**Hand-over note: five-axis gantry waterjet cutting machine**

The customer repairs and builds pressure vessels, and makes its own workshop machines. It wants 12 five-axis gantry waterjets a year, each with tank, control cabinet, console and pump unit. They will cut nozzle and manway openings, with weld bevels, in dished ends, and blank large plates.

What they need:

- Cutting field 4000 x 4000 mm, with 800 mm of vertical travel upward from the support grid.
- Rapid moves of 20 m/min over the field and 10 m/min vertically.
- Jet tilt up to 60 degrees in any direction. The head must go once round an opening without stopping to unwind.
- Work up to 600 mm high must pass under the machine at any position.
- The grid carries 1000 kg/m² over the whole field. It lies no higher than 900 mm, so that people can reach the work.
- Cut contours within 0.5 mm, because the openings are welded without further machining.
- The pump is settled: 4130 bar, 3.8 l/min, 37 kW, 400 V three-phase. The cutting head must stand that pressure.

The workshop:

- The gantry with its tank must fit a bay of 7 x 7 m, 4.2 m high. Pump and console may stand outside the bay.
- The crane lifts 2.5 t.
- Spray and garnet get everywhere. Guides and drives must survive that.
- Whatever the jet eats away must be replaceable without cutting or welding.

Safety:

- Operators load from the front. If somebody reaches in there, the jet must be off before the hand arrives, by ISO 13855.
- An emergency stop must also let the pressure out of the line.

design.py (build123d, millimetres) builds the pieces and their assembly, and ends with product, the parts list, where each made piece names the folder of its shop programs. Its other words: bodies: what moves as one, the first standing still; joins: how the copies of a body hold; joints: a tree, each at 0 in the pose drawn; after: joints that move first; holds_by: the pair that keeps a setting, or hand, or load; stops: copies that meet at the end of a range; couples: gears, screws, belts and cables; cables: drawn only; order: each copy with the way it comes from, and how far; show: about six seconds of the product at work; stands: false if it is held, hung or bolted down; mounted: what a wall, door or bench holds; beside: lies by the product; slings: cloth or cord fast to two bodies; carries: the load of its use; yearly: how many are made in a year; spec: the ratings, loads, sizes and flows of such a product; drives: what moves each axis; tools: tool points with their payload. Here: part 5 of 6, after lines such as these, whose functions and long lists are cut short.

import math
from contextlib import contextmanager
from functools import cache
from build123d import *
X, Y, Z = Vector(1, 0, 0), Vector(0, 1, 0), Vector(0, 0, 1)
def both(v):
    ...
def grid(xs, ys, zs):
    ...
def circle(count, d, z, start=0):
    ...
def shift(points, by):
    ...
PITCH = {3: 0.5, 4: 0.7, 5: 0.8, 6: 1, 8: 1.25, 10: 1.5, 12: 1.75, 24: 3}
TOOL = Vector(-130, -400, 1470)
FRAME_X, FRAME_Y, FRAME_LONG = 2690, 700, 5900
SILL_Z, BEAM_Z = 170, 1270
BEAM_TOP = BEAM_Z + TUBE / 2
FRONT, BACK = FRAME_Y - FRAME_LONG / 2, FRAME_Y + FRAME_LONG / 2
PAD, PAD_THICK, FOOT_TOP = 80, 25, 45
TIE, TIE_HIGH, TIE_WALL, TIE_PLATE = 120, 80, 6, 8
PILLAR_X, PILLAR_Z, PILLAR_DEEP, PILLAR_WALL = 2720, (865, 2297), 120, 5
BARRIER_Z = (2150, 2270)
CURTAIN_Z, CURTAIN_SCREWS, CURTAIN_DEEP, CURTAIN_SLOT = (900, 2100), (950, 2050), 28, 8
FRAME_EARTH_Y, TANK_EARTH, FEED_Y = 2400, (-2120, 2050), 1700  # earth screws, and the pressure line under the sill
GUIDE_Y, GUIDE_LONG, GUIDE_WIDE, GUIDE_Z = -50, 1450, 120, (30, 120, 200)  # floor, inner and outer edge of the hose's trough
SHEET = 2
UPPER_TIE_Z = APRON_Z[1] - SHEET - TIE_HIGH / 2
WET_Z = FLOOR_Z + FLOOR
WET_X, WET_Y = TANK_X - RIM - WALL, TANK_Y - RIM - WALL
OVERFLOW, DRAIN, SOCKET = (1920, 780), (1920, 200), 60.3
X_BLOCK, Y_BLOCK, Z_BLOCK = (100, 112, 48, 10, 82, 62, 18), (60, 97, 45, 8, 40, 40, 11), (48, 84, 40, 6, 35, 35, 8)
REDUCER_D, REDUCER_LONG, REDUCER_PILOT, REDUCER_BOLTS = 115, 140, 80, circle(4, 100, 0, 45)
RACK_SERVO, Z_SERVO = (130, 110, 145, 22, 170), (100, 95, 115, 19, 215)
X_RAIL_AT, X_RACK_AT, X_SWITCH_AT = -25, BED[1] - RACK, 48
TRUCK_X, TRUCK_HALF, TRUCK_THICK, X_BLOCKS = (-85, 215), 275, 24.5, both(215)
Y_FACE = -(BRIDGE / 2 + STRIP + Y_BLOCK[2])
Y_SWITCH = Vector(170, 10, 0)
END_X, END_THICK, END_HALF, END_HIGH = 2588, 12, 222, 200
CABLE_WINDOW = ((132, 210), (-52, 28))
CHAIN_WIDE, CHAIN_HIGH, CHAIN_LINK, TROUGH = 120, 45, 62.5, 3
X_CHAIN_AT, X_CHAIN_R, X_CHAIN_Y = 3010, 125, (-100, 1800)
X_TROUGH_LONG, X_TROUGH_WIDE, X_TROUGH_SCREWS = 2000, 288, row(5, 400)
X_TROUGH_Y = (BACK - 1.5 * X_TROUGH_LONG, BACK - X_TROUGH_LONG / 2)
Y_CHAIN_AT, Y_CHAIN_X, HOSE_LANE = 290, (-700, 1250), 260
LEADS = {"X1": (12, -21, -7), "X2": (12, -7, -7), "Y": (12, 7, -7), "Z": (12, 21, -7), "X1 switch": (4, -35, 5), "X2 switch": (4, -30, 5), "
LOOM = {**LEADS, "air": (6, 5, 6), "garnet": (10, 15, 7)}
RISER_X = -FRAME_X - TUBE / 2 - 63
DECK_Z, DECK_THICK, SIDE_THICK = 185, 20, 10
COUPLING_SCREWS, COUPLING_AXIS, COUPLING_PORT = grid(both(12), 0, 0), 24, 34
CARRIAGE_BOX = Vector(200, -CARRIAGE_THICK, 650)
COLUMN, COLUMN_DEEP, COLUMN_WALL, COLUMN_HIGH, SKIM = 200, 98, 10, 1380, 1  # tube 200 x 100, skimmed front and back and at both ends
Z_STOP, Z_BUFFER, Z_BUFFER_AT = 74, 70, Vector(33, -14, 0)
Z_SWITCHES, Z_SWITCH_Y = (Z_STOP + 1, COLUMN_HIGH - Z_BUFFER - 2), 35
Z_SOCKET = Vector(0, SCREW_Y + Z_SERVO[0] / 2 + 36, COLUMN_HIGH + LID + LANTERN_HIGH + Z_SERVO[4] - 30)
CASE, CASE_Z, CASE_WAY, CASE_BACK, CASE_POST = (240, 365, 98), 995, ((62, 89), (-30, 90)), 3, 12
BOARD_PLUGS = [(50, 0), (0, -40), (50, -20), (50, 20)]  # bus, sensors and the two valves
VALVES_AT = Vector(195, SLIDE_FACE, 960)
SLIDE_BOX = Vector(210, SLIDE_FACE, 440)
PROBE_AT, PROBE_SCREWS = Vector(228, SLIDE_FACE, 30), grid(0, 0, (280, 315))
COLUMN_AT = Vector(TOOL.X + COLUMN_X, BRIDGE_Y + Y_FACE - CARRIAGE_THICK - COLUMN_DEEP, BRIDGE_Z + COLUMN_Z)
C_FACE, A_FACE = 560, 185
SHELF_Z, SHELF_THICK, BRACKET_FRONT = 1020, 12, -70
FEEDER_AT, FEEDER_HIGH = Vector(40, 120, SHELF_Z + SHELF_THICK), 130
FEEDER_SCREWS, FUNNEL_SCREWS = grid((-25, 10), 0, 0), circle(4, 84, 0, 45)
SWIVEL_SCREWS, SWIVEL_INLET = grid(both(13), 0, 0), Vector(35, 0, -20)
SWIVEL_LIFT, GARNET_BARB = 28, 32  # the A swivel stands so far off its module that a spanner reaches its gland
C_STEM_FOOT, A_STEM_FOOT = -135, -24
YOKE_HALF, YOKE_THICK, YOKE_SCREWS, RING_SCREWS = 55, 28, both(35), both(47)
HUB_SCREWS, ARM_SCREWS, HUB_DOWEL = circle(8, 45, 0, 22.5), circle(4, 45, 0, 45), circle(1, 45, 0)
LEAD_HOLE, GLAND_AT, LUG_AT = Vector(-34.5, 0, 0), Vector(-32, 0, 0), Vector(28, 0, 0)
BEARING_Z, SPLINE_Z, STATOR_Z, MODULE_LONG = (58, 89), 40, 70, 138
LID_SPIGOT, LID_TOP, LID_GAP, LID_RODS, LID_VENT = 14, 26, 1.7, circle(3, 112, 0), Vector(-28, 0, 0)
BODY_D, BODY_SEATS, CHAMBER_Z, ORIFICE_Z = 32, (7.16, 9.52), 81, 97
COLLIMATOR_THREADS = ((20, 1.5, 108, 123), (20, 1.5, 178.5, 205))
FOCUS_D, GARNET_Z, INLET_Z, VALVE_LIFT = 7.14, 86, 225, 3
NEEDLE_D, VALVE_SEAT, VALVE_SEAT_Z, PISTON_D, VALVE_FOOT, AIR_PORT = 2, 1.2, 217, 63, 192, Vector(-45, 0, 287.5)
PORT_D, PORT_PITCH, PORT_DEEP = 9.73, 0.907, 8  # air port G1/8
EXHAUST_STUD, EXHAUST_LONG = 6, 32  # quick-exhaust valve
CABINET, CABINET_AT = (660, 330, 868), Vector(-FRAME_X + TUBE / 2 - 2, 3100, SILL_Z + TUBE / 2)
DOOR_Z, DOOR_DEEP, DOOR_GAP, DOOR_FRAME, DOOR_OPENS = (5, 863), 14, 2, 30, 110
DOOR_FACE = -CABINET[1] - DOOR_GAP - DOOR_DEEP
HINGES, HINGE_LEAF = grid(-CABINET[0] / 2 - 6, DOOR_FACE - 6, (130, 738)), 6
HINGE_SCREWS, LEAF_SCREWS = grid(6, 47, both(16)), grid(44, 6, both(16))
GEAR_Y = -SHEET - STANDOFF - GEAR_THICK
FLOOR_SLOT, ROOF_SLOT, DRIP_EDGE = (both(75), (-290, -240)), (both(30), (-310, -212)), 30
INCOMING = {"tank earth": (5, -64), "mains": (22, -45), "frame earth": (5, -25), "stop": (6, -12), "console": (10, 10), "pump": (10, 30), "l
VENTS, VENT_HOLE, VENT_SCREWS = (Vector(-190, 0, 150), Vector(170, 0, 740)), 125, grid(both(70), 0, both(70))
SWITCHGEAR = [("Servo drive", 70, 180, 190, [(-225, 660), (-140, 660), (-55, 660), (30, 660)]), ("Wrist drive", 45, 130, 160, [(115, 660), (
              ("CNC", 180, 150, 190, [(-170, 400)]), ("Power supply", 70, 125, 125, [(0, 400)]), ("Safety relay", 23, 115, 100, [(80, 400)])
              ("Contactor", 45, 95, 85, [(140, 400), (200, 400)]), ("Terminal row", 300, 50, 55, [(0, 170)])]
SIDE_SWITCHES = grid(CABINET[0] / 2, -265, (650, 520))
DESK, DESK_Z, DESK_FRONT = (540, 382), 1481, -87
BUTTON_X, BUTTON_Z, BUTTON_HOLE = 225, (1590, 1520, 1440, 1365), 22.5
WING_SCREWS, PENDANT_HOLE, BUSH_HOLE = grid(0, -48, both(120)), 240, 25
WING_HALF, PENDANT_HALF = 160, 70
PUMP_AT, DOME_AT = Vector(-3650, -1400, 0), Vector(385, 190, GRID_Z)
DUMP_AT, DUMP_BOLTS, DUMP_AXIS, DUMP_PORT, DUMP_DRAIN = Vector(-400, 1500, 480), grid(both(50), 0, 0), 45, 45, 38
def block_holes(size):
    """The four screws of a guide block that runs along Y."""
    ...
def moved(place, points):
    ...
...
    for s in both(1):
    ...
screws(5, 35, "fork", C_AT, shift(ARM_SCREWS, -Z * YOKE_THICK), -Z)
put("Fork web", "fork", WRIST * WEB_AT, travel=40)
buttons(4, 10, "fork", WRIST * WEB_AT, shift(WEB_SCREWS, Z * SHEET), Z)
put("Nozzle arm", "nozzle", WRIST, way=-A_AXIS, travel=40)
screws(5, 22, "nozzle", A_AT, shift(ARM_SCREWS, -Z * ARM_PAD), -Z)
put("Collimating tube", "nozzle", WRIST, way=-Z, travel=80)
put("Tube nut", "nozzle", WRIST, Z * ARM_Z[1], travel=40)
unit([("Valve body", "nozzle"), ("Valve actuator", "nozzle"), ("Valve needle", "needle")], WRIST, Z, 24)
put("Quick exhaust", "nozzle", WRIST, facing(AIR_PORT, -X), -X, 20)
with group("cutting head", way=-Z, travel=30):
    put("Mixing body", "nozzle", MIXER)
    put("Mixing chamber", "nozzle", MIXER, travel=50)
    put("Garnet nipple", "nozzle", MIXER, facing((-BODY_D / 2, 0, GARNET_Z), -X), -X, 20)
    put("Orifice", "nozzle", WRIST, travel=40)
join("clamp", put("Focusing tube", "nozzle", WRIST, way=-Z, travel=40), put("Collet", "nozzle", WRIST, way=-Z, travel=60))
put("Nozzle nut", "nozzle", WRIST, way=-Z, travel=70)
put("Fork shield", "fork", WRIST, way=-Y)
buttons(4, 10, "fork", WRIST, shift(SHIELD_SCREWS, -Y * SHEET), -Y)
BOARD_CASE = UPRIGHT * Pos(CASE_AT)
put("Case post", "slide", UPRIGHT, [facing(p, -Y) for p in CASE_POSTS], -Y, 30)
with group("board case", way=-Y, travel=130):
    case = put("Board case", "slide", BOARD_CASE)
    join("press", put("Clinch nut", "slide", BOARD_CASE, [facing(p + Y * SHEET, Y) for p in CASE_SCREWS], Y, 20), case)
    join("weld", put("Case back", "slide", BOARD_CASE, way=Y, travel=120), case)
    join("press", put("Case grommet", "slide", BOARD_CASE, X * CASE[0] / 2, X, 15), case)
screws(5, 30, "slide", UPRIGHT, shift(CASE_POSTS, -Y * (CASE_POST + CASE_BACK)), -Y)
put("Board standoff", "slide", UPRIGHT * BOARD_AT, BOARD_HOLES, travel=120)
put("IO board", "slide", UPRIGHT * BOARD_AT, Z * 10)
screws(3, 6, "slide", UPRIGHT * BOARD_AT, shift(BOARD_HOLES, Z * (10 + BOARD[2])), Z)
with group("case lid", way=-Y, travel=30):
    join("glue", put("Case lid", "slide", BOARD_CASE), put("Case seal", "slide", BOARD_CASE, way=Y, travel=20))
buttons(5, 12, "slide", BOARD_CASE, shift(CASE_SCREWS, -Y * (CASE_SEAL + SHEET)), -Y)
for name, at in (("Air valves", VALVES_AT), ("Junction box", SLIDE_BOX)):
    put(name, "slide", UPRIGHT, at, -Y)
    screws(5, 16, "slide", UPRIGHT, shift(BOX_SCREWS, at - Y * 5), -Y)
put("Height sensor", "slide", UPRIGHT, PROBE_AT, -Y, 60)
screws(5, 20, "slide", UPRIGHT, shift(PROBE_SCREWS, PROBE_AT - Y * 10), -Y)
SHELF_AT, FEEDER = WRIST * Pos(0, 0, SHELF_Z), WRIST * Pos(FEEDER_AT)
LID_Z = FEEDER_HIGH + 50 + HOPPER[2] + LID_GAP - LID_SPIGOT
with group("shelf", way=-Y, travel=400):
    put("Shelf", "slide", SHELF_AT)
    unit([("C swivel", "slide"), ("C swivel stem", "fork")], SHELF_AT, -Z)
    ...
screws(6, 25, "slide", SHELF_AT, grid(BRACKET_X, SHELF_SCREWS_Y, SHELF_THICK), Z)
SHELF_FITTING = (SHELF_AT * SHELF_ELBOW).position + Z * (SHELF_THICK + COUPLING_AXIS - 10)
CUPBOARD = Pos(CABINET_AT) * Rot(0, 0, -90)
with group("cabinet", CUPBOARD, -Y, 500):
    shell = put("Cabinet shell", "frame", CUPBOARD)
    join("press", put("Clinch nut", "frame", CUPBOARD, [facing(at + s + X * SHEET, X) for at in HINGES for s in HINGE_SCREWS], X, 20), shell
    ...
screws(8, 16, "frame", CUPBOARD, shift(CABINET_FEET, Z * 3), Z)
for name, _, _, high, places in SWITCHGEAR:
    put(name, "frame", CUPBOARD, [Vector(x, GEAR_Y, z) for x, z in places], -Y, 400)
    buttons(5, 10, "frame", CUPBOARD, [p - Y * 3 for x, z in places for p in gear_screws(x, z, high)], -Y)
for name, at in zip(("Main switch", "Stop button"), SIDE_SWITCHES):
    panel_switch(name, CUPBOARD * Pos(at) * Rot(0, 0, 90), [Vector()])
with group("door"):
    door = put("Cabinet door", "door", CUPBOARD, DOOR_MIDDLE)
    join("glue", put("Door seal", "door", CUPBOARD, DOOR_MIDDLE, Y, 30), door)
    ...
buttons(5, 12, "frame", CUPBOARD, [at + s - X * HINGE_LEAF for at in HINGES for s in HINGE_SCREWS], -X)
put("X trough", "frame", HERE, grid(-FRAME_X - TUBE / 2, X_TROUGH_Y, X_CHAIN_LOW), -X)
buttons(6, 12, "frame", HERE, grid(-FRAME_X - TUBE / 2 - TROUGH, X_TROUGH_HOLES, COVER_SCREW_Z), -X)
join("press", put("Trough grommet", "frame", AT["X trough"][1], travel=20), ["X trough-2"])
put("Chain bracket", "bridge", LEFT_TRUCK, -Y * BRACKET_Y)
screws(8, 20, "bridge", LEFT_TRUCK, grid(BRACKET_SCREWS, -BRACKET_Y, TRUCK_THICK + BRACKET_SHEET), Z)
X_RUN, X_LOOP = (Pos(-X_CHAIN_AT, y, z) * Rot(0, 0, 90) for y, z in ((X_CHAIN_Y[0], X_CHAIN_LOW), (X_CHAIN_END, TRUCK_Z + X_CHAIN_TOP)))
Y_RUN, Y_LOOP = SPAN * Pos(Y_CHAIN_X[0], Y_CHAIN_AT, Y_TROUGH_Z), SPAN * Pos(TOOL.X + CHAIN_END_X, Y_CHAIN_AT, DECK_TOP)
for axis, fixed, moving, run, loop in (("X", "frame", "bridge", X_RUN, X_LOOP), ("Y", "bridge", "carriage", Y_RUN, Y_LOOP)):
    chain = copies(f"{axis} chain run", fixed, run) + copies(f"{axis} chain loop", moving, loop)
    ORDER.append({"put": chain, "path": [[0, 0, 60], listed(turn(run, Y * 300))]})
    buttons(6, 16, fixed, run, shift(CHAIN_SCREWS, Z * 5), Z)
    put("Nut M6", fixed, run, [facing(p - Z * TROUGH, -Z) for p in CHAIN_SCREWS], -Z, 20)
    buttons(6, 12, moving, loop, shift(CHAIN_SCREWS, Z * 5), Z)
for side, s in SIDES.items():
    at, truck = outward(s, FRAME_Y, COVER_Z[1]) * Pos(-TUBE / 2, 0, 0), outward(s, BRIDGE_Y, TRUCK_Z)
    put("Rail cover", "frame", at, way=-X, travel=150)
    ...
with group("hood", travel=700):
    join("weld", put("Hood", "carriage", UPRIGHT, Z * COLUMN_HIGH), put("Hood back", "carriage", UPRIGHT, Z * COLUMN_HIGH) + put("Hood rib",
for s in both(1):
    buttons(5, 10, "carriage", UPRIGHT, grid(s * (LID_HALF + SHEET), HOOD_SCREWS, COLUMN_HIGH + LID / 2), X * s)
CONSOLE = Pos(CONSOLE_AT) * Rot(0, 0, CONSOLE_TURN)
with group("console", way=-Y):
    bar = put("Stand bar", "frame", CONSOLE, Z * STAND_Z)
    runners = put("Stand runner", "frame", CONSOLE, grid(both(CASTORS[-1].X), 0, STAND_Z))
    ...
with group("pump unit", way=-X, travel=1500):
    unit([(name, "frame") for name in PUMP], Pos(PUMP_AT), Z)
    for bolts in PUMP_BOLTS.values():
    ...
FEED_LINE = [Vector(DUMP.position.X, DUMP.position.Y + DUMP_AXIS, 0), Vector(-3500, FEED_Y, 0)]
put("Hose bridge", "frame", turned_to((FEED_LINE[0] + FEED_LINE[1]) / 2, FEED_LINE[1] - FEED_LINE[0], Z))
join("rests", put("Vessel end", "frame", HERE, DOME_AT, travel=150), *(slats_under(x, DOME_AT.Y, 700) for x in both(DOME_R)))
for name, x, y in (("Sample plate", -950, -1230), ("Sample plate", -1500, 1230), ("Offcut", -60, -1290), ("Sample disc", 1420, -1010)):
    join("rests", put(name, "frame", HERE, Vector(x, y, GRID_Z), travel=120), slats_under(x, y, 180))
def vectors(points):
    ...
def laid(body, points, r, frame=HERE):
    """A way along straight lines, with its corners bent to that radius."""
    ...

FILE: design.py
def hung(body, points, frame=HERE, first=None, last=None):
    """A free curve through the points."""
    line = moved(frame, vectors(points))
    ways = [((b - p).normalized() if b != p else Vector()) + ((p - a).normalized() if a != p else Vector()) for a, p, b in zip(line[:1] + line, line, line[1:] + line[-1:])]
    ways[0], ways[-1] = (turn(frame, given) if given else way for given, way in ((first, ways[0]), (last, ways[-1])))
    return [[body, listed(p), listed(way.normalized())] for p, way in zip(line, ways)]


def handed(stretch, count, body):
    """A loop whose last points ride on another body."""
    return stretch[:-count] + [[body, *stop[1:]] for stop in stretch[-count:]]


def beside(points, offset):
    """The line that keeps that offset from the given one round its corners."""
    line = vectors(points)
    ways, out = [(b - a).normalized() for a, b in zip(line, line[1:])], []
    for p, a, b in zip(line, ways[:1] + ways, ways + ways[-1:]):
        mitre = offset - a * (offset.dot(b) / (1 + a.dot(b)))
        offset = mitre - b * mitre.dot(b)
        out.append(p + mitre)
    return out


CABLES = []
POWER, SIGNAL, AIR, GARNET, PRESSURE, EARTH = "orange plastic", "black rubber", "blue plastic", "white plastic", "stainless steel", "green and yellow plastic"


def cable(d, finish, *stretches):
    CABLES.append({"d": d, "finish": finish, "through": [stop for stretch in stretches for stop in stretch]})


BEND, LOOM_Z = 40, X_CHAIN_LOW + CHAIN_HIGH / 2
WINDOW = SPAN * Pos(0, sum(CABLE_WINDOW[0]) / 2, sum(CABLE_WINDOW[1]) / 2)
ON_DECK = Y_LOOP.position + Z * CHAIN_HIGH / 2


def through_chain(name, fixed, moving, run, loop, length):
    _, u, v = LOOM[name]
    r = (loop.position.Z - run.position.Z) / 2
    far = (run.inverse() * loop).position.X + length
    stops = [(fixed, (0, CHAIN_HIGH / 2 + v), 1), (moving, (far, CHAIN_HIGH / 2 + v), 1), (moving, (far + r - v, CHAIN_HIGH / 2 + r), 0), (moving, (far, CHAIN_HIGH / 2 + 2 * r - v), -1), (moving, (far - length, CHAIN_HIGH / 2 + 2 * r - v), -1)]
    return [[body, listed((run * Pos(x, -u, z)).position), listed(turn(run, X * on if on else Z))] for body, (x, z), on in stops]


def to_bridge(name):
    """Through the X chain, and up into the left end cover."""
    _, u, v = LOOM[name]
    x, y, z = -X_CHAIN_AT + u, WINDOW.position.Y + v, WINDOW.position.Z - u - 42
    top = X_LOOP.position.Z + CHAIN_HIGH / 2 - v
    chain = through_chain(name, "frame", "bridge", X_RUN, X_LOOP, X_CHAIN_Y[1] - X_CHAIN_END)
    return chain + laid("bridge", [(x, X_CHAIN_END, top), (x, y, top), (x, y, z), (-FRAME_X - TRUCK_X[1] + 10, y, z)], BEND)[1:]


def from_cabinet(name, *start):
    """From a unit on the gear plate, through the roof and along the trough."""
    d, u, v = LOOM[name]
    way = beside([(RISER_X, CABINET_AT.Y, CABINET_AT.Z + CABINET[2] - 10), (RISER_X, CABINET_AT.Y, LOOM_Z + 25), (RISER_X, CABINET_AT.Y - 150, LOOM_Z + 25), (RISER_X, CABINET_AT.Y - 300, LOOM_Z), (RISER_X, -280, LOOM_Z), (-X_CHAIN_AT, -280, LOOM_Z), (-X_CHAIN_AT, X_CHAIN_Y[0], LOOM_Z)], Vector(-u, v, 0))
    start, level = moved(CUPBOARD, vectors(start)), CABINET_AT.Z + 810 + 2 * v
    return laid("frame", [*start, (start[-1].X, start[-1].Y, level), (way[0].X, way[0].Y, level), *way[1:]], 3 * d + 1)[:-1]


def from_pump(name, *points):
    _, u, v = LOOM[name]
    return hung("frame", [*shift(vectors(points), PUMP_AT), (-X_CHAIN_AT + u, X_TROUGH_Y[0] - X_TROUGH_LONG / 2 - 60, LOOM_Z + v)], first=Y, last=Y)


def in_trough(name, loose=False):
    """Through the bellows plate and down into the Y trough; loose: into the lane beside the chain."""
    _, u, v = LOOM[name]
    lane = Y_RUN.position + (Vector(0, u - 115, 14 + v) if loose else Vector(0, -u, CHAIN_HIGH / 2 + v))
    return hung("bridge", [WINDOW.position + Vector(-END_X - END_THICK, v, -u), (-END_X + 600, lane.Y, lane.Z)], first=X, last=X)


def to_carriage(name):
    return in_trough(name) + through_chain(name, "bridge", "carriage", Y_RUN, Y_LOOP, Y_CHAIN_X[1] - Y_LOOP.position.X)


def off_deck(name, x, *points):
    _, u, v = LOOM[name]
    start = ON_DECK + Vector(0, -u, -v)
    return laid("carriage", [start, (x, start.Y, start.Z), (x, start.Y, Vector(points[0]).Z), *points], max(3 * LOOM[name][0] + 1, 20))[1:]


def across_bridge(name):
    _, u, v = LOOM[name]
    lane = Vector(in_trough(name, True)[-1][1])
    return in_trough(name, True) + hung("bridge", [(END_X - 400, lane.Y, lane.Z), WINDOW.position + Vector(END_X + END_THICK, v, -u)], first=X, last=X)


def last_point(stretch):
    return Vector(stretch[-1][1])


def motor_socket(name):
    return DRIVES[name].position + Vector(0, RACK_SERVO[0] / 2 + 36, REDUCER_LONG + RACK_SERVO[4] - 30)


def gear_top(name, i=0):
    _, _, _, high, places = next(g for g in SWITCHGEAR if g[0] == name)
    return [Vector(places[i][0], -110, places[i][1] + high / 2)]


def cnc_side(y):
    return [(-260, y, 450), (-295, y, 450)]


# Servos and limit switches of X
for i, s in enumerate(both(1)):
    for name, source, end, out in ((f"X{i + 1}", gear_top("Servo drive", i), motor_socket(f"X{i + 1}"), Y), (f"X{i + 1} switch", cnc_side(-100 - 15 * i), AT["Limit switch"][i].position + Z * 92, Z)):
        way = to_bridge(name) + (across_bridge(name) if i else [])
        at, d = last_point(way), LOOM[name][0]
        x = end.X if out == Y else s * (FRAME_X + 80)
        down = [(x, at.Y, end.Z), end] if out == Y else [(x, at.Y, end.Z + 24), (end.X, at.Y - 30, end.Z + 24), end + Z * 24, end]
        cable(d, POWER if out == Y else SIGNAL, from_cabinet(name, *source), way, laid("bridge", [at, (x, at.Y, at.Z), *down], 3 * d + 1)[1:])

# Servos of Y and Z
Y_PLUG, Z_PLUG = motor_socket("Y"), COLUMN_AT + Z_SOCKET
cable(12, POWER, from_cabinet("Y", *gear_top("Servo drive", 2)), to_bridge("Y"), to_carriage("Y"), off_deck("Y", Y_PLUG.X, Y_PLUG))
cable(12, SIGNAL, from_cabinet("Z", *gear_top("Servo drive", 3)), to_bridge("Z"), to_carriage("Z"), off_deck("Z", Z_PLUG.X - 30, (Z_PLUG.X - 30, 170, 2450), (Z_PLUG.X, 170, Z_PLUG.Z), Z_PLUG))

# Into the carriage's junction box from below
GLANDS = grid((-18, 0, 18), (-52, -22), -67)
UPPER_BOX, LOWER_BOX = CARRIAGE.position + CARRIAGE_BOX, COLUMN_AT + SLIDE_BOX
for name, source, gland in zip(("C", "A", "bus"), (gear_top("Wrist drive", 0), gear_top("Wrist drive", 1), cnc_side(-140)), GLANDS[1::2]):
    at = UPPER_BOX + gland
    cable(LOOM[name][0], SIGNAL, from_cabinet(name, *source), to_bridge(name), to_carriage(name), off_deck(name, at.X - 70, (at.X - 70, 300, 2385), (at.X, 200, 2385), (at.X, at.Y, 2385), at))
at, top = UPPER_BOX + GLANDS[4], AT["Limit switch"][2].position + Z * 92
cable(4, SIGNAL, laid("carriage", [top, (top.X, top.Y, 2370), (at.X, at.Y, 2370), at], 15))
for z, gland in zip(Z_SWITCHES, GLANDS[:4:2]):
    at, start = UPPER_BOX + gland, COLUMN_AT + Vector(COLUMN / 2 + 6, Z_SWITCH_Y, z + (20 if z < COLUMN_HIGH / 2 else -20))
    cable(4, SIGNAL, laid("carriage", [start, (start.X, start.Y, 2400), (at.X, at.Y, 2400), at], 15))

# The conduit to the slide, and the leads from its box
loop = [UPPER_BOX + Vector(0, -40, 77), (219, 190, 2790), (250, 230, 2900), (155, 60, 2975), (75, -125, 2820), (68, -147, 2520), LOWER_BOX + Vector(0, -40, 77)]
cable(22, SIGNAL, handed(hung("carriage", loop, first=Z, last=-Z), 2, "slide"))


def from_lower_box(i, *points):
    at = LOWER_BOX + GLANDS[i]
    return [at, at - Z * (25 + 4 * i), *points]


# Side by side in the bore of C, which turns with them: each one's diameter and place
IN_BORE = {name: (d, Vector(r, 0, 0).rotate(Axis.Z, angle)) for name, d, r, angle in (("pressure", 6.35, 5.6, 90), ("garnet", 9.5, 4.1, 200), ("A", 6.5, 5.5, -48), ("air", 4, 6.7, 20))}
SLEEVE_TOP, BORE_Z = C_FACE + 280, (C_FACE + MODULE_LONG + 4, C_FACE - YOKE_THICK - 5)


def through_bore(name):
    return hung("fork", [IN_BORE[name][1] + Z * z for z in BORE_Z], WRIST)


def down_the_wrist(name):
    """Round pressure tube and garnet hose in one slack turn, which takes up the range of C, and down beside them through the module."""
    out, top = IN_BORE[name][1].normalized(), SLEEVE_TOP + 30
    coil = [(out * 23).rotate(Axis.Z, 45 * i - 360) + Z * (top - z) for i, z in enumerate((0, 30, 50, 64, 76, 87, 98, 111))]
    return hung("slide", [*coil, out * 17 + Z * (top - 135), IN_BORE[name][1] + Z * BORE_Z[0]], WRIST, -Z)[:-1] + through_bore(name)


def over_coil(name):
    return [TOOL + IN_BORE[name][1].normalized() * 23 + Z * (SLEEVE_TOP + z) for z in (70, 30)]


C_GLAND, A_GLAND = (moved(at, [GLAND_AT + Z * (MODULE_LONG + 22)])[0] for at in (C_AT, A_AT))
WRIST_LEAD = IN_BORE["A"][0]
cable(WRIST_LEAD, SIGNAL, laid("slide", from_lower_box(0, (-26, -200, 2048), (-26, -330, 2345), (C_GLAND.X, C_GLAND.Y, 2345), C_GLAND), 20))
cable(WRIST_LEAD, SIGNAL, laid("slide", from_lower_box(1, (-38, -127, 2044), (-38, -300, 2380), (-100, -340, 2380), *over_coil("A")), 20)[:-1],
      down_the_wrist("A"), hung("fork", [TOOL + Vector(12, 15, 490), TOOL + Vector(5, 130, 440), A_GLAND + Vector(0, 25, 110), A_GLAND + A_AXIS * 50 + Vector(0, -15, 15), A_GLAND], last=-A_AXIS))
# Inside each module: the motor's lead, the encoder's, and the two 24 V leads of the brake coil
for body, at in (("slide", C_AT), ("fork", A_AT)):
    inside = GLAND_AT + Z * (MODULE_LONG + 22)
    cable(3, POWER, hung(body, [inside - X * 1.5, GLAND_AT + Vector(-1.5, 0, 128), LEAD_HOLE + Z * 106, LEAD_HOLE + Z * (STATOR_Z + 17)], at, -Z, -Z))
    cable(3, SIGNAL, hung(body, [inside + X * 1.6, GLAND_AT + Vector(1.6, 0, 132), (-29, 0, 126)], at, -Z))
    for s, finish in zip(both(1), ("red plastic", "black plastic")):
        cable(1.2, finish, hung(body, [inside + Y * 2.4 * s, GLAND_AT + Vector(0, 2.4 * s, 130), (-33, 5 * s, 120), (-29, 7 * s, 114)], at, -Z))
PROBE_TOP = COLUMN_AT + PROBE_AT + Vector(0, -30, 262)
cable(4, SIGNAL, hung("slide", [LOWER_BOX + GLANDS[5], PROBE_TOP], first=-Z, last=-Z))
cable(4, SIGNAL, laid("slide", from_lower_box(3, (15, -165, 2036), (-15, -165, 2036), (-15, STRAIN.position.Y, 2060), STRAIN.position + Vector(38, 0, 0), STRAIN.position + X * 18), 13))
BUS_PLUG, SENSOR_PLUG, *VALVE_PLUGS = moved(UPRIGHT * BOARD_AT, [Vector(x, y, 15) for x, y in BOARD_PLUGS])
BUS_WAY, SENSOR_WAY = (BOARD_CASE.position + Vector(CASE[0] / 2 + 25, y, z) for _, y, z in CASE_LEADS[:2])
cable(6, SIGNAL, laid("slide", from_lower_box(4, (72, -180, 2032), (72, -180, 2480), (-40, -185, 2560), (-40, -185, BUS_WAY.Z), BUS_WAY + X * 10, BUS_PLUG), 19))
cable(6, SIGNAL, laid("slide", from_lower_box(2, (72, -188, 2025), (72, -188, 2480), (-50, -192, 2560), (-50, -192, SENSOR_WAY.Z), SENSOR_WAY, (SENSOR_PLUG.X, SENSOR_PLUG.Y, SENSOR_WAY.Z), SENSOR_PLUG), 19))
for x, plug in zip(both(14), VALVE_PLUGS):
    coil = COLUMN_AT + VALVES_AT + Vector(x, -40, 60)
    cable(3, SIGNAL, laid("slide", [plug, (-60, plug.Y, plug.Z), (-25, coil.Y - 10, plug.Z + 15), (coil.X, coil.Y - 10, plug.Z + 15), coil], 10))

# Air and garnet come from the pump unit, loop over to the slide, and go on to the head
AIR_IN, HOPPER_IN = COLUMN_AT + VALVES_AT + Vector(0, -15, 74), FEEDER.position + Z * (LID_Z + LID_TOP + DIP_TUBE[1])
cable(6, AIR, from_pump("air", (-100, 1500, 800), (100, 1560, 900), (450, 900, 1150)), to_bridge("air"), to_carriage("air"),
      off_deck("air", -20, (-20, 200, 2200), (-20, 135, 2480), (-20, 135, 2560)), handed(hung("carriage", [(-15, 125, 2930), (0, 5, 3060), (0, -115, 2930), AIR_IN], last=-Z), 1, "slide"))
cable(10, GARNET, from_pump("garnet", (-100, 1500, 700), (130, 1600, 800), (480, 900, 1120)), to_bridge("garnet"), to_carriage("garnet"),
      off_deck("garnet", -5, (-5, 220, 2170), (-5, 135, 2480), (-5, 135, 2560)), handed(hung("carriage", [(10, 120, 3000), (-20, -80, 3220), HOPPER_IN + Z * 60, HOPPER_IN], last=-Z), 2, "slide"))
GATE, VALVE = (COLUMN_AT + VALVES_AT + Vector(x, -15, -74) for x in both(14))
cable(4, AIR, laid("slide", [GATE, GATE - Z * 36, (GATE.X, FEEDER.position.Y, GATE.Z - 36), FEEDER.position + Vector(24, 0, GATE.Z - 36 - FEEDER.position.Z)], 15))
# Below the yoke a spiral of air hose and a bow of garnet hose follow A to both ends of its range
spiral = [Vector(28, -25, 495 - 6 * i) + Vector(0, 15, 0).rotate(Axis.Z, -90 * i) for i in range(22)]
cable(4, AIR, laid("slide", [VALVE, (VALVE.X, VALVE.Y, 2440), (-30, -360, 2400), (-80, -385, 2400), *over_coil("air")], 14)[:-1], down_the_wrist("air"),
      handed(hung("fork", [*spiral, (15, -48, 355), (-62, -46, 340), (-106, -14, 305), AIR_PORT - X * EXHAUST_LONG], WRIST, last=X), 2, "nozzle"))
# The abrasive hose, 9.5 x 6.35, hangs slack from the feeder's nipple and winds round the pressure tube as C turns
slack = [FEEDER_AT - Z * GARNET_BARB, (22, 105, 940), (-18, 50, 915), (-17, 6, 875), (-10, -4, 820), (-9, -3, 760)]
cable(IN_BORE["garnet"][0], GARNET, hung("slide", slack, WRIST, -Z, -Z), through_bore("garnet"),
      handed(hung("fork", [(-25, -10, 460), (-45, -45, 365), (-70, -170, 340), (-50, -235, 270), (0, -150, 200), (0, -80, 105), (0, -BODY_D / 2 - 24, GARNET_Z)], WRIST, last=Y), 3, "nozzle"))

# The pressure line is 1/4 inch tube where it stands still, bent to 32 at least. Over the floor, and where it rolls with X, Y and Z, it is spiral-wire hose, bent to 250 at least.
# The hoses' burst sleeves and whip stockings, and the glands and collars of the fixed cone joints, are left out
TUBE_D, TUBE_BEND, HOSE_D, HOSE = 6.35, 32, 12, "light grey plastic"
PORT, OUTLET, TEE = X * COUPLING_PORT, PUMP_AT + Vector(-130, 1360, 1085), DUMP.position + Y * DUMP_AXIS
cable(TUBE_D, PRESSURE, laid("frame", [OUTLET, (OUTLET.X, TEE.Y, OUTLET.Z), (TEE.X, TEE.Y, OUTLET.Z), TEE + Z * DUMP_PORT], TUBE_BEND))
cable(HOSE_D, HOSE, laid("frame", [TEE - Z * DUMP_PORT, *shift(FEED_LINE, Z * HOSE_D / 2), (-3150, FEED_Y, SILL_FITTING.Z), SILL_FITTING - PORT], 250))
cable(12, SIGNAL, laid("frame", [TEE + X * DUMP_DRAIN, TEE + X * 100, TEE + Vector(100, 0, -120), TEE + Vector(100, -DUMP_AXIS, -120)], 40))  # to the pump's drain
for d, finish, s in ((5, SIGNAL, 1), (6, AIR, -1)):
    cable(d, finish, laid("frame", [TEE + Vector(-15, 100, 15 * s), TEE + Vector(-110, 100, 15 * s), TEE + Vector(-110, -DUMP_AXIS, 15 * s)], 20))
x, z = TRUCK_FITTING.X, GUIDE_Z[0] + SHEET + HOSE_D / 2
bow = [(x, y, z) for y, z in ((-300, z), (-800, 190), (-1060, 560), (-1076, 966), (-944, 1282), (-691, 1528), (-274, 1645))]
cable(HOSE_D, HOSE, laid("frame", [SILL_FITTING + PORT, (x, FEED_Y, SILL_FITTING.Z), (x, 1300, z), (x, 1100, z)], 250), handed(hung("frame", [*bow, TRUCK_FITTING - Y * COUPLING_PORT], first=-Y, last=Y), 3, "bridge"))
y, z = TROUGH_FITTING.Y, TROUGH_FITTING.Z
cable(TUBE_D, PRESSURE, laid("bridge", [TRUCK_FITTING + PORT, TRUCK_FITTING + X * 85, TRUCK_FITTING + Vector(85, 630, 0), (x + 85, y + 90, z + 65), (x + 220, y, z + 65), (x + 420, y, z), TROUGH_FITTING - PORT], TUBE_BEND))
arch = [(1400, y, z), (1745, y, 2150), (1650, 660, 2490), (1180, 500, 2665), (740, 290, 2480), (540, 200, 2355), CARRIAGE_FITTING + PORT]
cable(HOSE_D, HOSE, hung("bridge", [TROUGH_FITTING + PORT], first=X, last=X), handed(hung("bridge", arch, first=X, last=-X), 4, "carriage"))
RISE, FALL = shift([CARRIAGE_FITTING, SHELF_FITTING], Z * COUPLING_PORT)
middle, half = Vector(RISE.X + FALL.X, RISE.Y + FALL.Y, 0) / 2 + Z * 2920, Vector(RISE.X - FALL.X, RISE.Y - FALL.Y, 0) / 2
over = [middle + half * math.cos(math.radians(a)) + Z * half.length * math.sin(math.radians(a)) for a in range(0, 181, 45)]
cable(HOSE_D, HOSE, handed(hung("carriage", [RISE, *over, FALL], first=Z, last=-Z), 3, "slide"))
C_INLET = SHELF_AT.position + SWIVEL_INLET
cable(TUBE_D, PRESSURE, laid("slide", [*shift([Y * COUPLING_PORT, Y * 90, Vector(78, 90, 0)], SHELF_FITTING), C_INLET + X * 130, C_INLET], TUBE_BEND))
# On the wrist each tube turns the stem of its swivel. The last goes through A straight end first, and gets its collar and gland where it comes out
A_INLET, aside = moved(A_MODULE, [Vector(0, -24, MODULE_LONG + SWIVEL_LIFT + 22)])[0], IN_BORE["pressure"][1]
cable(TUBE_D, PRESSURE, laid("fork", [Z * (SHELF_Z + C_STEM_FOOT), Z * (SHELF_Z + C_STEM_FOOT - 25), aside + Z * (SHELF_Z + C_STEM_FOOT - 75), aside + Z * (A_INLET.Y + A_INLET.Z - aside.Y), A_INLET], TUBE_BEND, WRIST))
cable(TUBE_D, PRESSURE, laid("nozzle", [A_AXIS * (A_FACE + MODULE_LONG + SWIVEL_LIFT + A_STEM_FOOT), A_AXIS * 135, (80, 50, 140), (80, 0, INLET_Z), (32, 0, INLET_Z)], TUBE_BEND, WRIST))

# Light barrier and curtain, under the rail covers
INLET = moved(CUPBOARD, [Vector(0, sum(FLOOR_SLOT[1]) / 2, 0)])[0]
RELAY = moved(CUPBOARD, shift(gear_top("Safety relay"), -Z * 100))[0]


def into_cabinet(name, end, z):
    """Up through the floor of the cabinet to the underside of a unit."""
    x, y = INLET.X, INLET.Y + INCOMING[name][1]
    return [(x, y, z), (x, y, CABINET_AT.Z + 74), (end.X, end.Y, CABINET_AT.Z + 74), end]

for side, s in SIDES.items():
    x, y, z, low = s * (FRAME_X - 88), FRONT - PILLAR_DEEP / 2, BEAM_TOP + 4, SILL_Z + TIE_HIGH / 2 + 6 + 3 * s
    cable(5, SIGNAL, laid("frame", [(x, y, sum(BARRIER_Z) / 2 - 90), (x, y, CURTAIN_Z[1])], 16))
    cable(5, SIGNAL, laid("frame", [(x, y + 15, z), (x, BACK + 20, z), (x, BACK + 20, UPPER_TIE_Z + 200), *grid(x - 60 * s, BACK - 5, (UPPER_TIE_Z + 100, low + 60)), (x - 60 * s - 50, BACK + 20, low), (INLET.X, BACK + 20, low), *into_cabinet(f"{side} curtain", RELAY + Y * 5 * s, low)], 16))


def terminal(x, up=-1):
    return Vector(x, -55, 170 + 27.5 * up)


def from_lug(name):
    return moved(EARTHS[name], [LUG_TAIL, LUG_TAIL + X * 25])


# Over the floor: mains, earth wires, console, pump and overflow
TERMINALS = moved(CUPBOARD, [terminal(x) for x in (-120, -40, 0, 70, 30, 140)])
cable(22, SIGNAL, hung("frame", [(3200, -2790, 11), (900, -2750, 11), (-1330, -2710, 11), (-2290, -2690, 11), (-2940, -2860, 11), (-3190, -2760, 11), (-3130, -2580, 11), (-2860, -2520, 11), (-3140, -2440, 11), (-3260, -2220, 11)], last=Y),
      laid("frame", [(-3200, -1900, 11), (-2950, -1400, 11), (-2950, 2700, 11), (INLET.X, 2900, 11), *into_cabinet("mains", TERMINALS[3], 11)], 66))
cable(5, EARTH, laid("frame", [*from_lug("frame"), (-2820, FRAME_EARTH_Y, 273), (-2820, FRAME_EARTH_Y, 200), (-2820, 3075, 200), *into_cabinet("frame earth", TERMINALS[4], 200)], 16))
cable(5, EARTH, laid("frame", [*from_lug("tank"), (-2200, TANK_EARTH[1], WET_Z + LUG_TAIL.Z), (-2200, TANK_EARTH[1], 30), (-2800, 2900, 30), *into_cabinet("tank earth", TERMINALS[5], 30)], 16))
for name, x, end, i in (("console", 5, Vector(-45, -37, DESK_Z - 80), 1), ("stop", -6, Vector(BUTTON_X, DESK_FRONT + 38, BUTTON_Z[0]), 2)):
    d = INCOMING[name][0]
    inside = laid("frame", [(end.X, end.Y, end.Z), (end.X, 0, end.Z), (x, 0, DESK_Z - 150), (x, 0, d / 2), (x, 250, d / 2)], 3 * d + 1, CONSOLE)
    cable(d, SIGNAL, inside, laid("frame", [(-2400, -2570 + 2 * x, d / 2), (-2860 + 2 * x, -2420, d / 2), (-2860 + 2 * x, 2900, d / 2), *into_cabinet(name, TERMINALS[i], d / 2)], 3 * d + 1))
cable(10, SIGNAL, laid("frame", [PUMP_AT + Vector(-100, 1500, 200), PUMP_AT + Vector(-100, 1600, 200), PUMP_AT + Vector(-100, 1700, 5), (-2990, 500, 5), (-2990, 2800, 5), *into_cabinet("pump", TERMINALS[0], 5)], 31))
for d, finish, x in ((30, SIGNAL, -1100), (20, AIR, -950), (12, AIR, -850)):  # the pump's own mains, tap water and shop air
    cable(d, finish, laid("frame", [(x, 1500, 300), (x, 1700, 300), (x, 1700, d / 2), (x, 3000, d / 2)], 3 * d + 1, Pos(PUMP_AT)))
cable(68, SIGNAL, laid("frame", [(OVERFLOW[0], y, z) for y, z in ((WET_Y + 50, OVERFLOW[1]), (2600, OVERFLOW[1]), (2600, 34), (3400, 34))], 205))
cable(12, SIGNAL, hung("frame", [(DESK[0] / 2 + 30, -46, PENDANT_AT.position.Z - PENDANT_HALF), (335, -46, 1420), (366, -46, 1320), (345, -46, 1100), (280, -46, 790), (180, -46, 575), (37, -46, 505), (-107, -46, 585), (-200, -30, 825), (-245, 0, 1110), (-PENDANT_HOLE, 0, DESK_Z - 170)], CONSOLE, -Z, Z),
      hung("frame", [(-200, -15, DESK_Z - 100), (-170, -37, DESK_Z - 90)], CONSOLE, last=-Y))
for i, (z, y) in enumerate(zip(BUTTON_Z[1:], (60, -20, -90))):
    cable(4, SIGNAL, laid("frame", [(BUTTON_X, DESK_FRONT + 38, z), (BUTTON_X, -15, z), (100, -15, DESK_Z + y), (100, -37, DESK_Z + y)], 13, CONSOLE))


def in_cabinet(d, *points):
    cable(d, SIGNAL, laid("frame", points, 3 * d + 1, CUPBOARD))


# Cabinet: from the incoming terminals to the main switch, back to the fuses, and on to the contactors and the power supply
SWITCH_BACK, STOP_BACK = (at - X * 38 for at in SIDE_SWITCHES)
for x, y, z, back in ((140, -275, 240, SWITCH_BACK - Y * 5), (120, -250, 255, SWITCH_BACK + Y * 5)):
    in_cabinet(10, terminal(x, 1), (x, -55, z), (250, y, z), (250, back.Y, back.Z), back)
# Every 400 V lead has cores of 2.5 mm2, which the fuses of 20 A protect
in_cabinet(10, terminal(95, 1), (95, -55, 270), (140, -170, 270), (140, -170, 490), (140, -90, 490), (140, -90, 442.5))
in_cabinet(10, (140, -55, 357.5), (140, -55, 320), (200, -100, 320), (200, -100, 357.5))
# Terminals to supply and back, to the safety relay and to the CNC
for d, x, end in ((10, -20, Vector(-20, -110, 337.5)), (6, 20, Vector(20, -110, 337.5)), (6, 60, Vector(80, -60, 350)), (6, -120, Vector(-120, -110, 305))):
    in_cabinet(d, terminal(x, 1), (x, -55, 240), (end.X, end.Y, 280), end)
in_cabinet(5, STOP_BACK, (80, STOP_BACK.Y, STOP_BACK.Z), (80, -120, STOP_BACK.Z), (80, -120, 450))
for y, x in ((-42, 140), (-36, 200)):  # contactor coils
    in_cabinet(4, (80, y, 450), (80, y, 475), (x, y, 475), (x, y, 442.5))
for y, x, z in ((-140, -100, 495), (-120, 74, 450)):
    in_cabinet(6, (0, y, 462.5), (0, y, 515), (x, y, 515), (x, y, z))
# From the second contactor to the last drive, and on from drive to drive
DRIVE_NAMES = ("Servo drive", "Wrist drive")
feeds = [Vector(x, -60, z - high / 2) for name, _, _, high, places in SWITCHGEAR if name in DRIVE_NAMES for x, z in places]
in_cabinet(10, (feeds[-1].X, -60, 442.5), feeds[-1])
for a, b in zip(feeds, feeds[1:]):
    in_cabinet(10, a, (a.X, a.Y, 532), (b.X, -100, 532), (b.X, -100, b.Z))


def plugs(up, *names):
    return [Vector(x, GEAR_Y - deep - 10, z + up * (high / 2 - 16)) for name, _, deep, high, places in SWITCHGEAR if name in names for x, z in places]


# From drive to drive: the servo bus from the CNC, and 24 V, safe stop and safe torque off from the relay
for line in (plugs(1, "CNC") + plugs(-1, *DRIVE_NAMES), plugs(1, "Safety relay") + plugs(1, *DRIVE_NAMES)[::-1]):
    for a, b in zip(line, line[1:]):
        a, b = a + X * math.copysign(5, b.X - a.X), b - X * math.copysign(5, b.X - a.X)
        in_cabinet(4, a, (a.X, -240, a.Z), (b.X, -240, b.Z), b)
# The fan's lead and the door's earth wire hang in loops beside the hinges
fan = Vector(VENTS[0].X, DOOR_FACE + 55, VENTS[0].Z)
cable(4, SIGNAL, handed(hung("frame", [terminal(-140, 1), (-160, -90, 250), (-250, -160, 200), (-280, -220, 90), fan + Y * 45, fan], CUPBOARD, Z, -Y), 2, "door"))
cable(5, EARTH, laid("frame", [*moved(CUPBOARD, vectors([(-150, -45, 170), (-310, -45, 170)])), *from_lug("shell")[::-1]], 16))
loop = moved(CUPBOARD, vectors([(-150, -65, 170), (-230, -75, 180), (-290, -170, 330), (-250, -240, 420), (-150, -280, 390), (-160, -325, 330)]))
cable(5, EARTH, handed(hung("frame", loop, first=Y) + hung("frame", from_lug("door")[::-1]), 3, "door"))

# The pump unit's own hoses
for d, finish, points in ((26, SIGNAL, [(-440, 30, 1680), (-410, 30, 1940), (-490, 30, 2130), (-740, 30, 2195), (-1030, 30, 2240), (-1165, 30, 2140), (-1185, 30, 1920)]),
                          (40, SIGNAL, [(-620, 0, 1500), (-680, -70, 1520), (-810, -70, 1420), (-920, -60, 1160), (-965, -60, 635), (-925, -70, 220), (-720, -130, 25), (-400, -60, 20), (-300, 40, 60)]),
                          (26, GARNET, [(-880, 0, 90), (-780, -60, 40), (-260, -70, 30), (-130, -130, 14), (-40, -60, 14), (-100, 20, 60)]),
                          (8, AIR, [(-800, 0, 970), (-700, -20, 840), (-550, -25, 750), (-460, -20, 850), (-430, 0, 940)]),
                          (8, AIR, [(-410, 0, 940), (-520, -35, 730), (-660, -20, 610), (-720, 0, 570)]),
                          (24, SIGNAL, [(-290, 0, 930), (-280, -30, 800), (-270, -30, 650), (-270, 0, 580)]),
                          (24, SIGNAL, [(-60, -20, 1000), (-60, -40, 800), (-70, -30, 640), (-70, 0, 575)])):
    cable(d, finish, hung("frame", points, Pos(PUMP_AT)))


# ---------------------------------------------------------------- pieces

S235, DC01, AL, V2A, V4A = "mild steel S235", "steel DC01", "aluminium 6061-T6", "stainless steel 304", "stainless steel 316"
WHITE, DARK, BLACK, BEIGE, BLUE = "#e2e4e2 paint", "#3a393c paint", "#2b282c paint", "#c6c0b0 paint", "#2f7fd0 paint"
BRIGHT, BLACKENED, VIOLET = "aluminium", "black anodised aluminium", "#4a2440 anodised aluminium"
MADE = [
    (S235, WHITE, "Side beam, Leg, Front leg, Rail bed, X stop, Switch flag, Stand runner, Stand bar, Stand post, Castor pad, Shelf gusset, Desk stay"),
    (S235, DARK, "Sill, Beam cap, Foot pad, Cross tie, Tie brace, Tie plate, Tie cap, Tie stub, Railing post, Railing, Pillar, Pillar cap"),
    (S235, BLUE, "Tank floor, Bearer, Side wall, Front wall, Rear wall, Tank socket, End rim, Side rim, Tank rib, Carrier post, Slat carrier, Slat, Wear plate, End wear plate, Side liner, Front liner, Rear liner"),
    (S235, BEIGE, "Truck plate, Truck cheek, Truck seat, Bridge pad, Bridge beam, Rail strip, Rack strip, Y stop, Bellows plate"),
    (S235, "zinc steel", "Drive plate, Chain bracket, Pipe arm, Gear plate"),
    (V2A, "stainless steel", "Apron panel, Apron lip, Side panel, Splash guard, Rack cover, Hose guide, Output hub, Cable tube"),
    (DC01, WHITE, "Rail cover, Desk back, Desk front, Desk wing"),
    (DC01, BEIGE, "End cover, Cable cover, Cover cheek, Board case, Case back, Case lid"),
    ("foam", "black rubber", "Case seal"),
    (DC01, BLACK, "Hood, Hood back, Hood rib, Fork shield, X trough, Y trough, Keyboard shelf"),
    (DC01, DARK, "Cabinet shell, Cabinet floor, Cabinet roof, Cabinet rail, Cabinet door"),
    (AL, BRIGHT, "Carriage plate, Carriage deck, Carriage side, Left carriage side, Rail riser, Lantern, Saddle, Nut block, Head cheek, Head mount, Shelf, Case post, Funnel, Hopper lid, Fork cheek"),
    (AL, BEIGE, "Slide plate"),
    (AL, BLACKENED, "Column, Column foot, Column head, Saddle end, Yoke, Fork ring, Nozzle arm"),
    (AL, VIOLET, "Front cap, Gear housing, Motor housing, End shield, Module cover, Hose sleeve"),
    ("alloy steel 42CrMo4", "steel", "Rotor shaft"),
    ("stainless steel 17-4PH", "stainless steel", "Collimating tube, Mixing body"),  # aged to H1075
    (V4A, "stainless steel", "Nozzle nut"),
    ("PA12", "black plastic", "Pinion guard"),
    ("acrylic", "clear", "Hopper"),
    ("FR4", "green plastic", "IO board"),
    (DC01, BLACK, "Fork web"),
]
PIECES = {name: {"folder": name.lower().replace(" ", "_"), "material": material, "finish": finish} for material, finish, names in MADE for name in names.split(", ")}


def thread(male, d, points, way, length, pitch=None):
    return [{"male": male, "d": d, "pitch": pitch or PITCH[d], "from": listed(p), "to": listed(p + way * length)} for p in points]


def bought(name, sold_as, grams, finish="steel", material="steel", threads=(), **more):
    PIECES[name] = {"bought": sold_as, "grams": grams, "finish": finish, "material": material, **({"threads": list(threads)} if threads else {}), **more}


O = [Vector()]
PIECES["Collimating tube"]["threads"] = [thread(True, d, [Z * low], Z, high - low, pitch)[0] for d, pitch, low, high in COLLIMATOR_THREADS]
PIECES["Mixing body"]["threads"] = thread(False, 20, [Z * 123], -Z, 17.5, 1.5) + thread(True, 16, [Z * 52], Z, 13, 1.5)
PIECES["Nozzle nut"]["threads"] = thread(False, 16, [Z * 66], -Z, 15, 1.5)
PIECES["Hopper lid"]["threads"] = thread(False, 12, [Vector(), LID_VENT], Z, LID_TOP, 1.5)
PIECES["Truck plate"]["threads"] = thread(False, 12, [X * X_SWITCH_AT], Z, TRUCK_THICK, 1)
PIECES["Carriage deck"]["threads"] = thread(False, 12, [Y_SWITCH + Vector(0, -Y_FACE, DECK_Z)], Z, DECK_THICK, 1)
PIECES.update({name: {"bought": size} for name, size in {**STANDARD, "Washer M6": "ISO7089 M6", "Washer M10": "ISO7089 M10", "Nut M6": "ISO7040 M6", "Nut M5": "ISO4032 M5", "Clinch nut": "CLINCH M5", "Switch nut": "ISO4035 M12x1", "Tube nut": "ISO4035 M20x1.5", "Lid nut": "DIN466 M5", **{name: name.replace("Dowel", "ISO2338") for name in AT if name.startswith("Dowel")},
               "Lid rod": "ROD M5x330", "Cable gland": "GLAND M12", "Foot bearing outer": "BEARING 6004", "Foot bearing inner": "BEARING 6004", "Rotor bearing outer": "BEARING 6805", "Rotor bearing inner": "BEARING 6805"}.items()})
# What the spray reaches, on the covers and the head, is A4-80; the other screws are zinc-flake coated 10.9
IN_SPRAY = [f"Cap screw M{size}" for size in ("3x50", "4x8", "4x25", "4x40", "5x16", "5x20", "5x22", "5x35", "6x20", "6x22", "12x20")] + [name for name in STANDARD if name.startswith("Button")] + ["Tube nut", "Washer M6", "Lid rod", "Lid nut", "Dowel 6x20"]
for name in IN_SPRAY:
    PIECES[name].update(material=V4A, finish="stainless steel")
name = "swivel levelling foot M24 x 110 with lock nut and anchor lug, 40 kN"
bought("Levelling foot", name, 1700, "blackened steel")
bought("Foot spindle", name, 500, "blackened steel", threads=thread(True, 24, [Z * FOOT_TOP], Z, 65))
bought("Buffer", "polyurethane buffer 30 x 30 M8", 40, "black rubber", "rubber", thread(True, 8, O, -Z, 12))
bought("Z buffer", "polyurethane buffer 20 x 70 M5", 40, "black rubber", "rubber", thread(True, 5, O, -Z, 12))
bought("Z stop", f"hexagon spacer bolt 17 x {Z_STOP}, male and female M5", 130, "stainless steel", V2A, thread(True, 5, O, -Z, 12))
for axis, size, rail_grams, block_size, block_grams in (("X", 35, 29200, X_BLOCK, 1560), ("Y", 30, 20400, Y_BLOCK, 880), ("Z", 25, 4050, Z_BLOCK, 510)):
    name = f"profile rail guide size {size}, preloaded, with wipers and oil reservoir"
    bought(f"{axis} rail", name, rail_grams)
    bought(f"{axis} block", name, block_grams, threads=thread(False, block_size[3], shift(block_holes(block_size), Z * block_size[2]), -Z, block_size[6]))
name = "helical rack and pinion set, module 2, 30 teeth, hardened and ground"
bought("Rack", name, 17400, "blackened steel")
bought("Pinion", name, 520)
bought("Rack oiler", "felt rack wiper, module 2, with oil reservoir", 45, "black plastic", "acetal (POM)")
bought("Guard sleeve", "spacer sleeve 10 x 6.4 x 10, stainless", 4, "stainless steel", V4A)
bought("Pinion washer", "heavy washer DIN 7349 M10", 13)
name = "planetary reducer 20:1, 3 arcmin, 260 N m"
bought("Reducer", name, 5200, BRIGHT, "aluminium", thread(False, 8, REDUCER_BOLTS, Z, 16) + thread(False, 8, circle(4, RACK_SERVO[2], REDUCER_LONG, 45), -Z, 16))
bought("Reducer output", name, 2000, threads=thread(False, 10, [-Z * 41], Z, 22))
bought("Reducer input", name, 500)
name = "AC servo motor 400 V 1.5 kW, 4.8 N m, 3000 rpm, absolute encoder"
bought("Rack servo", name, 5000, "black paint", "aluminium")
bought("Rack rotor", name, 2100)
name = "AC servo motor 400 V 1 kW, 3.2 N m, 3000 rpm, 24 V brake, absolute encoder"
bought("Z servo", name, 3400, "black paint", "aluminium")
bought("Z rotor", name, 1200)
name = "ball screw 25 x 10 with preloaded flange nut"
bought("Ball screw", name, 5000, threads=thread(True, 20, [Z * (SCREW_TOP + 21)], Z, 14, 1))
bought("Ball nut", name, 550)
name = "fixed bearing unit FK20, paired angular-contact bearings and lock nut"
bought("Fixed bearing", name, 700, "blackened steel")
bought("Fixed bearing rings", name, 200, threads=thread(False, 20, [Z * 21], Z, 12, 1))
bought("Wave spring", "wave washer for a bearing of 42, free height 3.2, 100 N at 2", 2, material="spring steel")
bought("Coupling", "bellows coupling 14/19 with keyways and clamp hubs, 15 N m", 160, BRIGHT, "aluminium")
for name, grams in (("Left bellows", 3800), ("Right bellows", 3800), ("Lower bellows", 450), ("Upper bellows", 450)):
    bought(name, f"folded way cover of coated fabric with end frames, {name.lower()}", grams, "#2e2a2f fabric", "fabric")
for axis in "XY":
    bought(f"{axis} chain run", f"energy chain 106 x 35, {axis} axis", 3800, "black plastic", "PA6-GF30")
    bought(f"{axis} chain loop", f"energy chain 106 x 35, {axis} axis", 3000, "black plastic", "PA6-GF30")
bought("Limit switch", "inductive switch M12, 24 V, range 4", 40, "nickel", "brass", thread(True, 12, [Z * 4], Z, 76, 1))
bought("Z switch", "inductive block switch, 24 V, range 4 on all metals", 25, "yellow plastic", "PA6")
bought("Light barrier", "safety light barrier, type 4, 24 V", 400, WHITE, "aluminium")
bought("Light curtain", "safety light curtain 1200, type 4, resolution 14, 24 V", 1230, BLACK, "aluminium")
bought("Junction box", "plug-in junction box IP65 for a 25 conduit", 550, "light grey plastic", "PC")
bought("Air valves", "valve island, two 3/2 solenoid air valves 24 V 2 W", 420, "#8fa3c8 plastic", "aluminium")
bought("Height sensor", "laser height sensor in a sealed housing, 24 V", 650, "#34443f paint", "aluminium")
bought("Collision sensor", "screw-on strain switch IP67, 24 V", 110, "blackened steel")
for name in ("Pressure coupling", "Pressure elbow", "Pressure side elbow"):
    bought(name, f"high-{name.lower()} 1/4 inch, 4140 bar", 330, "stainless steel", V4A, thread(False, 5, shift(COUPLING_SCREWS, Y * 10), Y, 9))
bought("Garnet feeder", "garnet metering feeder 100 to 700 g/min, with air gate and swivelling hose nipple", 1100, BRIGHT, "aluminium", thread(False, 5, shift(FEEDER_SCREWS, -Y * 25), Z, 10))
bought("Lid ring", "flat seal 100 x 89 x 2", 4, "black rubber", "rubber EPDM")
bought("Dip tube", "hose fitting M12 x 1.5 for a hose of 10, with dip tube", 70, "stainless steel", V4A, thread(True, 12, O, -Z, 12, 1.5))
bought("Vent filter", "sintered vent filter M12 x 1.5", 15, "light grey plastic", "HDPE", thread(True, 12, O, -Z, 10, 1.5))
name = "straight high-pressure swivel 1/4 inch, 4140 bar, with anti-vibration gland"
bought("C swivel", name, 900, "stainless steel", V4A, thread(False, 5, SWIVEL_SCREWS, -Z, 10))
bought("C swivel stem", name, 110, "stainless steel", V4A)
name = "right-angle high-pressure swivel 1/4 inch, 4140 bar, with foot and anti-vibration gland"
bought("A swivel", name, 180, "stainless steel", V4A)
bought("A swivel stem", name, 65, "stainless steel", V4A)
name = "crossed roller bearing RU66, 35 x 95 x 15"
bought("Output bearing", name, 420)
bought("Output bearing ring", name, 200, threads=thread(False, 4, shift(HUB_SCREWS, Z * 10), Z, 15))
for name, grams in (("Circular spline", 120), ("Flexspline", 45), ("Wave generator", 75)):
    bought(name, "strain wave gear set size 25, 100:1, 47 N m", grams)
name = "frameless servo motor 85 x 13, wound for 400 V 1 A, 200 W, 0.64 N m to 3000 rpm, 6000 rpm at most"
bought("Wrist stator", name, 300, "copper")
bought("Wrist rotor", name, 70)
name = "spring-applied hollow brake 24 V 6 W, 1 N m"
bought("Brake", name, 170, "blackened steel")
bought("Brake disc", name, 35)
name = "dual absolute ring encoder for motor and output, 19 bit, with a turn counter that needs no battery"
bought("Encoder head", name, 20, "green plastic", "PA6")
bought("Encoder ring", name, 20)
bought("Output encoder ring", name, 12)
bought("Output seal", "shaft seal 56 x 72 x 7", 20, "black rubber", "rubber NBR")
bought("Tube seal", "shaft seal 20 x 28 x 4", 3, "black rubber", "rubber NBR")
name = "needle valve 4140 bar, needle 2 on a seat of 1.2, closed by a spring of 1550 N, with air cylinder 63"
bought("Valve body", name, 480, "stainless steel", V4A, thread(False, 20, [Z * VALVE_FOOT], Z, 16, 1.5) + thread(True, 16, [Z * 270], Z, 10, 1.5))
bought("Valve actuator", name, 560, "black paint", "aluminium", thread(False, 16, [Z * 270], Z, 11, 1.5) + thread(False, PORT_D, [AIR_PORT], X, PORT_DEEP, PORT_PITCH))
bought("Valve needle", name, 90, "stainless steel", V4A)
bought("Quick exhaust", "in-line quick-exhaust valve G1/8, 500 l/min, push-in inlet for an air hose of 4", 25, "aluminium", "aluminium", thread(True, PORT_D, O, -Z, EXHAUST_STUD, PORT_PITCH))
bought("Orifice", "sapphire orifice 0.35 in a shouldered carrier with a cone seat", 12, "stainless steel", V4A)
bought("Mixing chamber", "carbide mixing chamber insert", 6, "dark grey paint", "tungsten carbide")
bought("Focusing tube", "carbide focusing tube 7.14 x 1.02 x 76", 42, "steel", "tungsten carbide")
bought("Collet", "slit clamp collet 7.14", 5, "stainless steel", V4A)
bought("Garnet nipple", "piloted nipple M8 for abrasive hose 9.5 x 6.35", 12, "stainless steel", V4A, thread(True, 8, O, -Z, 9))
bought("Cable bush", "push-in cable bush for a hole of 25", 3, "black rubber", "rubber EPDM")
bought("Cable sleeve", "push-in cable bush 64 long for a hole of 25", 12, "black rubber", "rubber EPDM")
for name, leads in (("Floor entry", INCOMING), ("Roof entry", LEADS), ("Trough grommet", LEADS), ("Case grommet", CASE_LEADS)):
    bought(name, f"push-in cable entry grommet with strain relief, {len(leads)} ways", 60, "black rubber", "rubber EPDM")
bought("Cover grommet", "grommet strip for a slot of 88 x 95", 12, "black rubber", "rubber EPDM")
bought("Tube plug", "ribbed plug for square tube 60 x 60", 22, "light grey plastic", "HDPE")
bought("Earth lug", "earth ring terminal M5 with serrated washer, 10 mm2", 4, "zinc steel", "copper")
for name, sold_as, grams in (("Filter fan", "filter fan 24 V 6 W, 55 m3/h, IP54", 450), ("Exit filter", "exit filter 125 x 125, IP54", 180)):
    bought(name, sold_as, grams, "dark grey plastic", "ABS V0", thread(False, 4, VENT_SCREWS, -Y, 7))
bought("Door seal", "self-adhesive soft EPDM foam strip 12 x 20, 2.9 m", 60, "black rubber", "foam")
name = f"cabinet corner hinge 60 with a stop at {DOOR_OPENS} degrees"
bought("Door hinge", name, 150, "black paint", "zinc")
bought("Hinge leaf", name, 130, "black paint", "zinc", thread(False, 5, LEAF_SCREWS, -Y, HINGE_LEAF))
name = "quarter-turn latch M22 with lockable wing handle, detents and seal, IP65"
bought("Latch housing", name, 35, "black paint", "zinc", thread(True, 22, O, -Z, 16, 1.5))

bought("Latch handle", name, 70, "black paint", "zinc", thread(False, 5, [Z * (CAM_Z - 3.8)], Z, 10))
bought("Latch cam", "latch cam 41 with a square hole of 8", 25, "zinc steel")
for name, grams in (("Drain valve", 3200), ("Drain lever", 250)):
    bought(name, "three-piece ball valve DN50 with weld ends", grams, BLUE)
bought("Board standoff", "hexagon standoff M3 x 10, male and female", 2, "brass", "brass", thread(True, 3, O, -Z, 6) + thread(False, 3, [Z * 10], -Z, 8))
bought("Plate standoff", "hexagon standoff M6 x 20, tapped through", 10, "zinc steel", threads=thread(False, 6, O, Z, 20))
for name, sold_as, grams, finish in (("Servo drive", "servo drive 400 V 5 A, 15 A peak, with braking resistor, safe stop 1 and safe torque off", 2400, "dark grey plastic"), ("Wrist drive", "servo drive 400 V 1 A, 3 A peak, with braking resistor, safe stop 1 and safe torque off", 1100, "dark grey plastic"),
                                     ("CNC", "five-axis CNC with PC, servo bus and I/O, 24 V", 3200, "light grey plastic"), ("Power supply", "power supply 400 V to 24 V 10 A", 1200, BRIGHT),
                                     ("Safety relay", "two-channel safety relay 24 V, with instant contacts and contacts delayed 0.3 s", 220, "yellow plastic"), ("Contactor", "contactor 3-pole 25 A, 24 V coil", 450, "light grey plastic"),
                                     ("Terminal row", "terminal row with 20 A fuses and earth bar", 900, "grey plastic")):
    bought(name, sold_as, grams, finish, "PC V0")
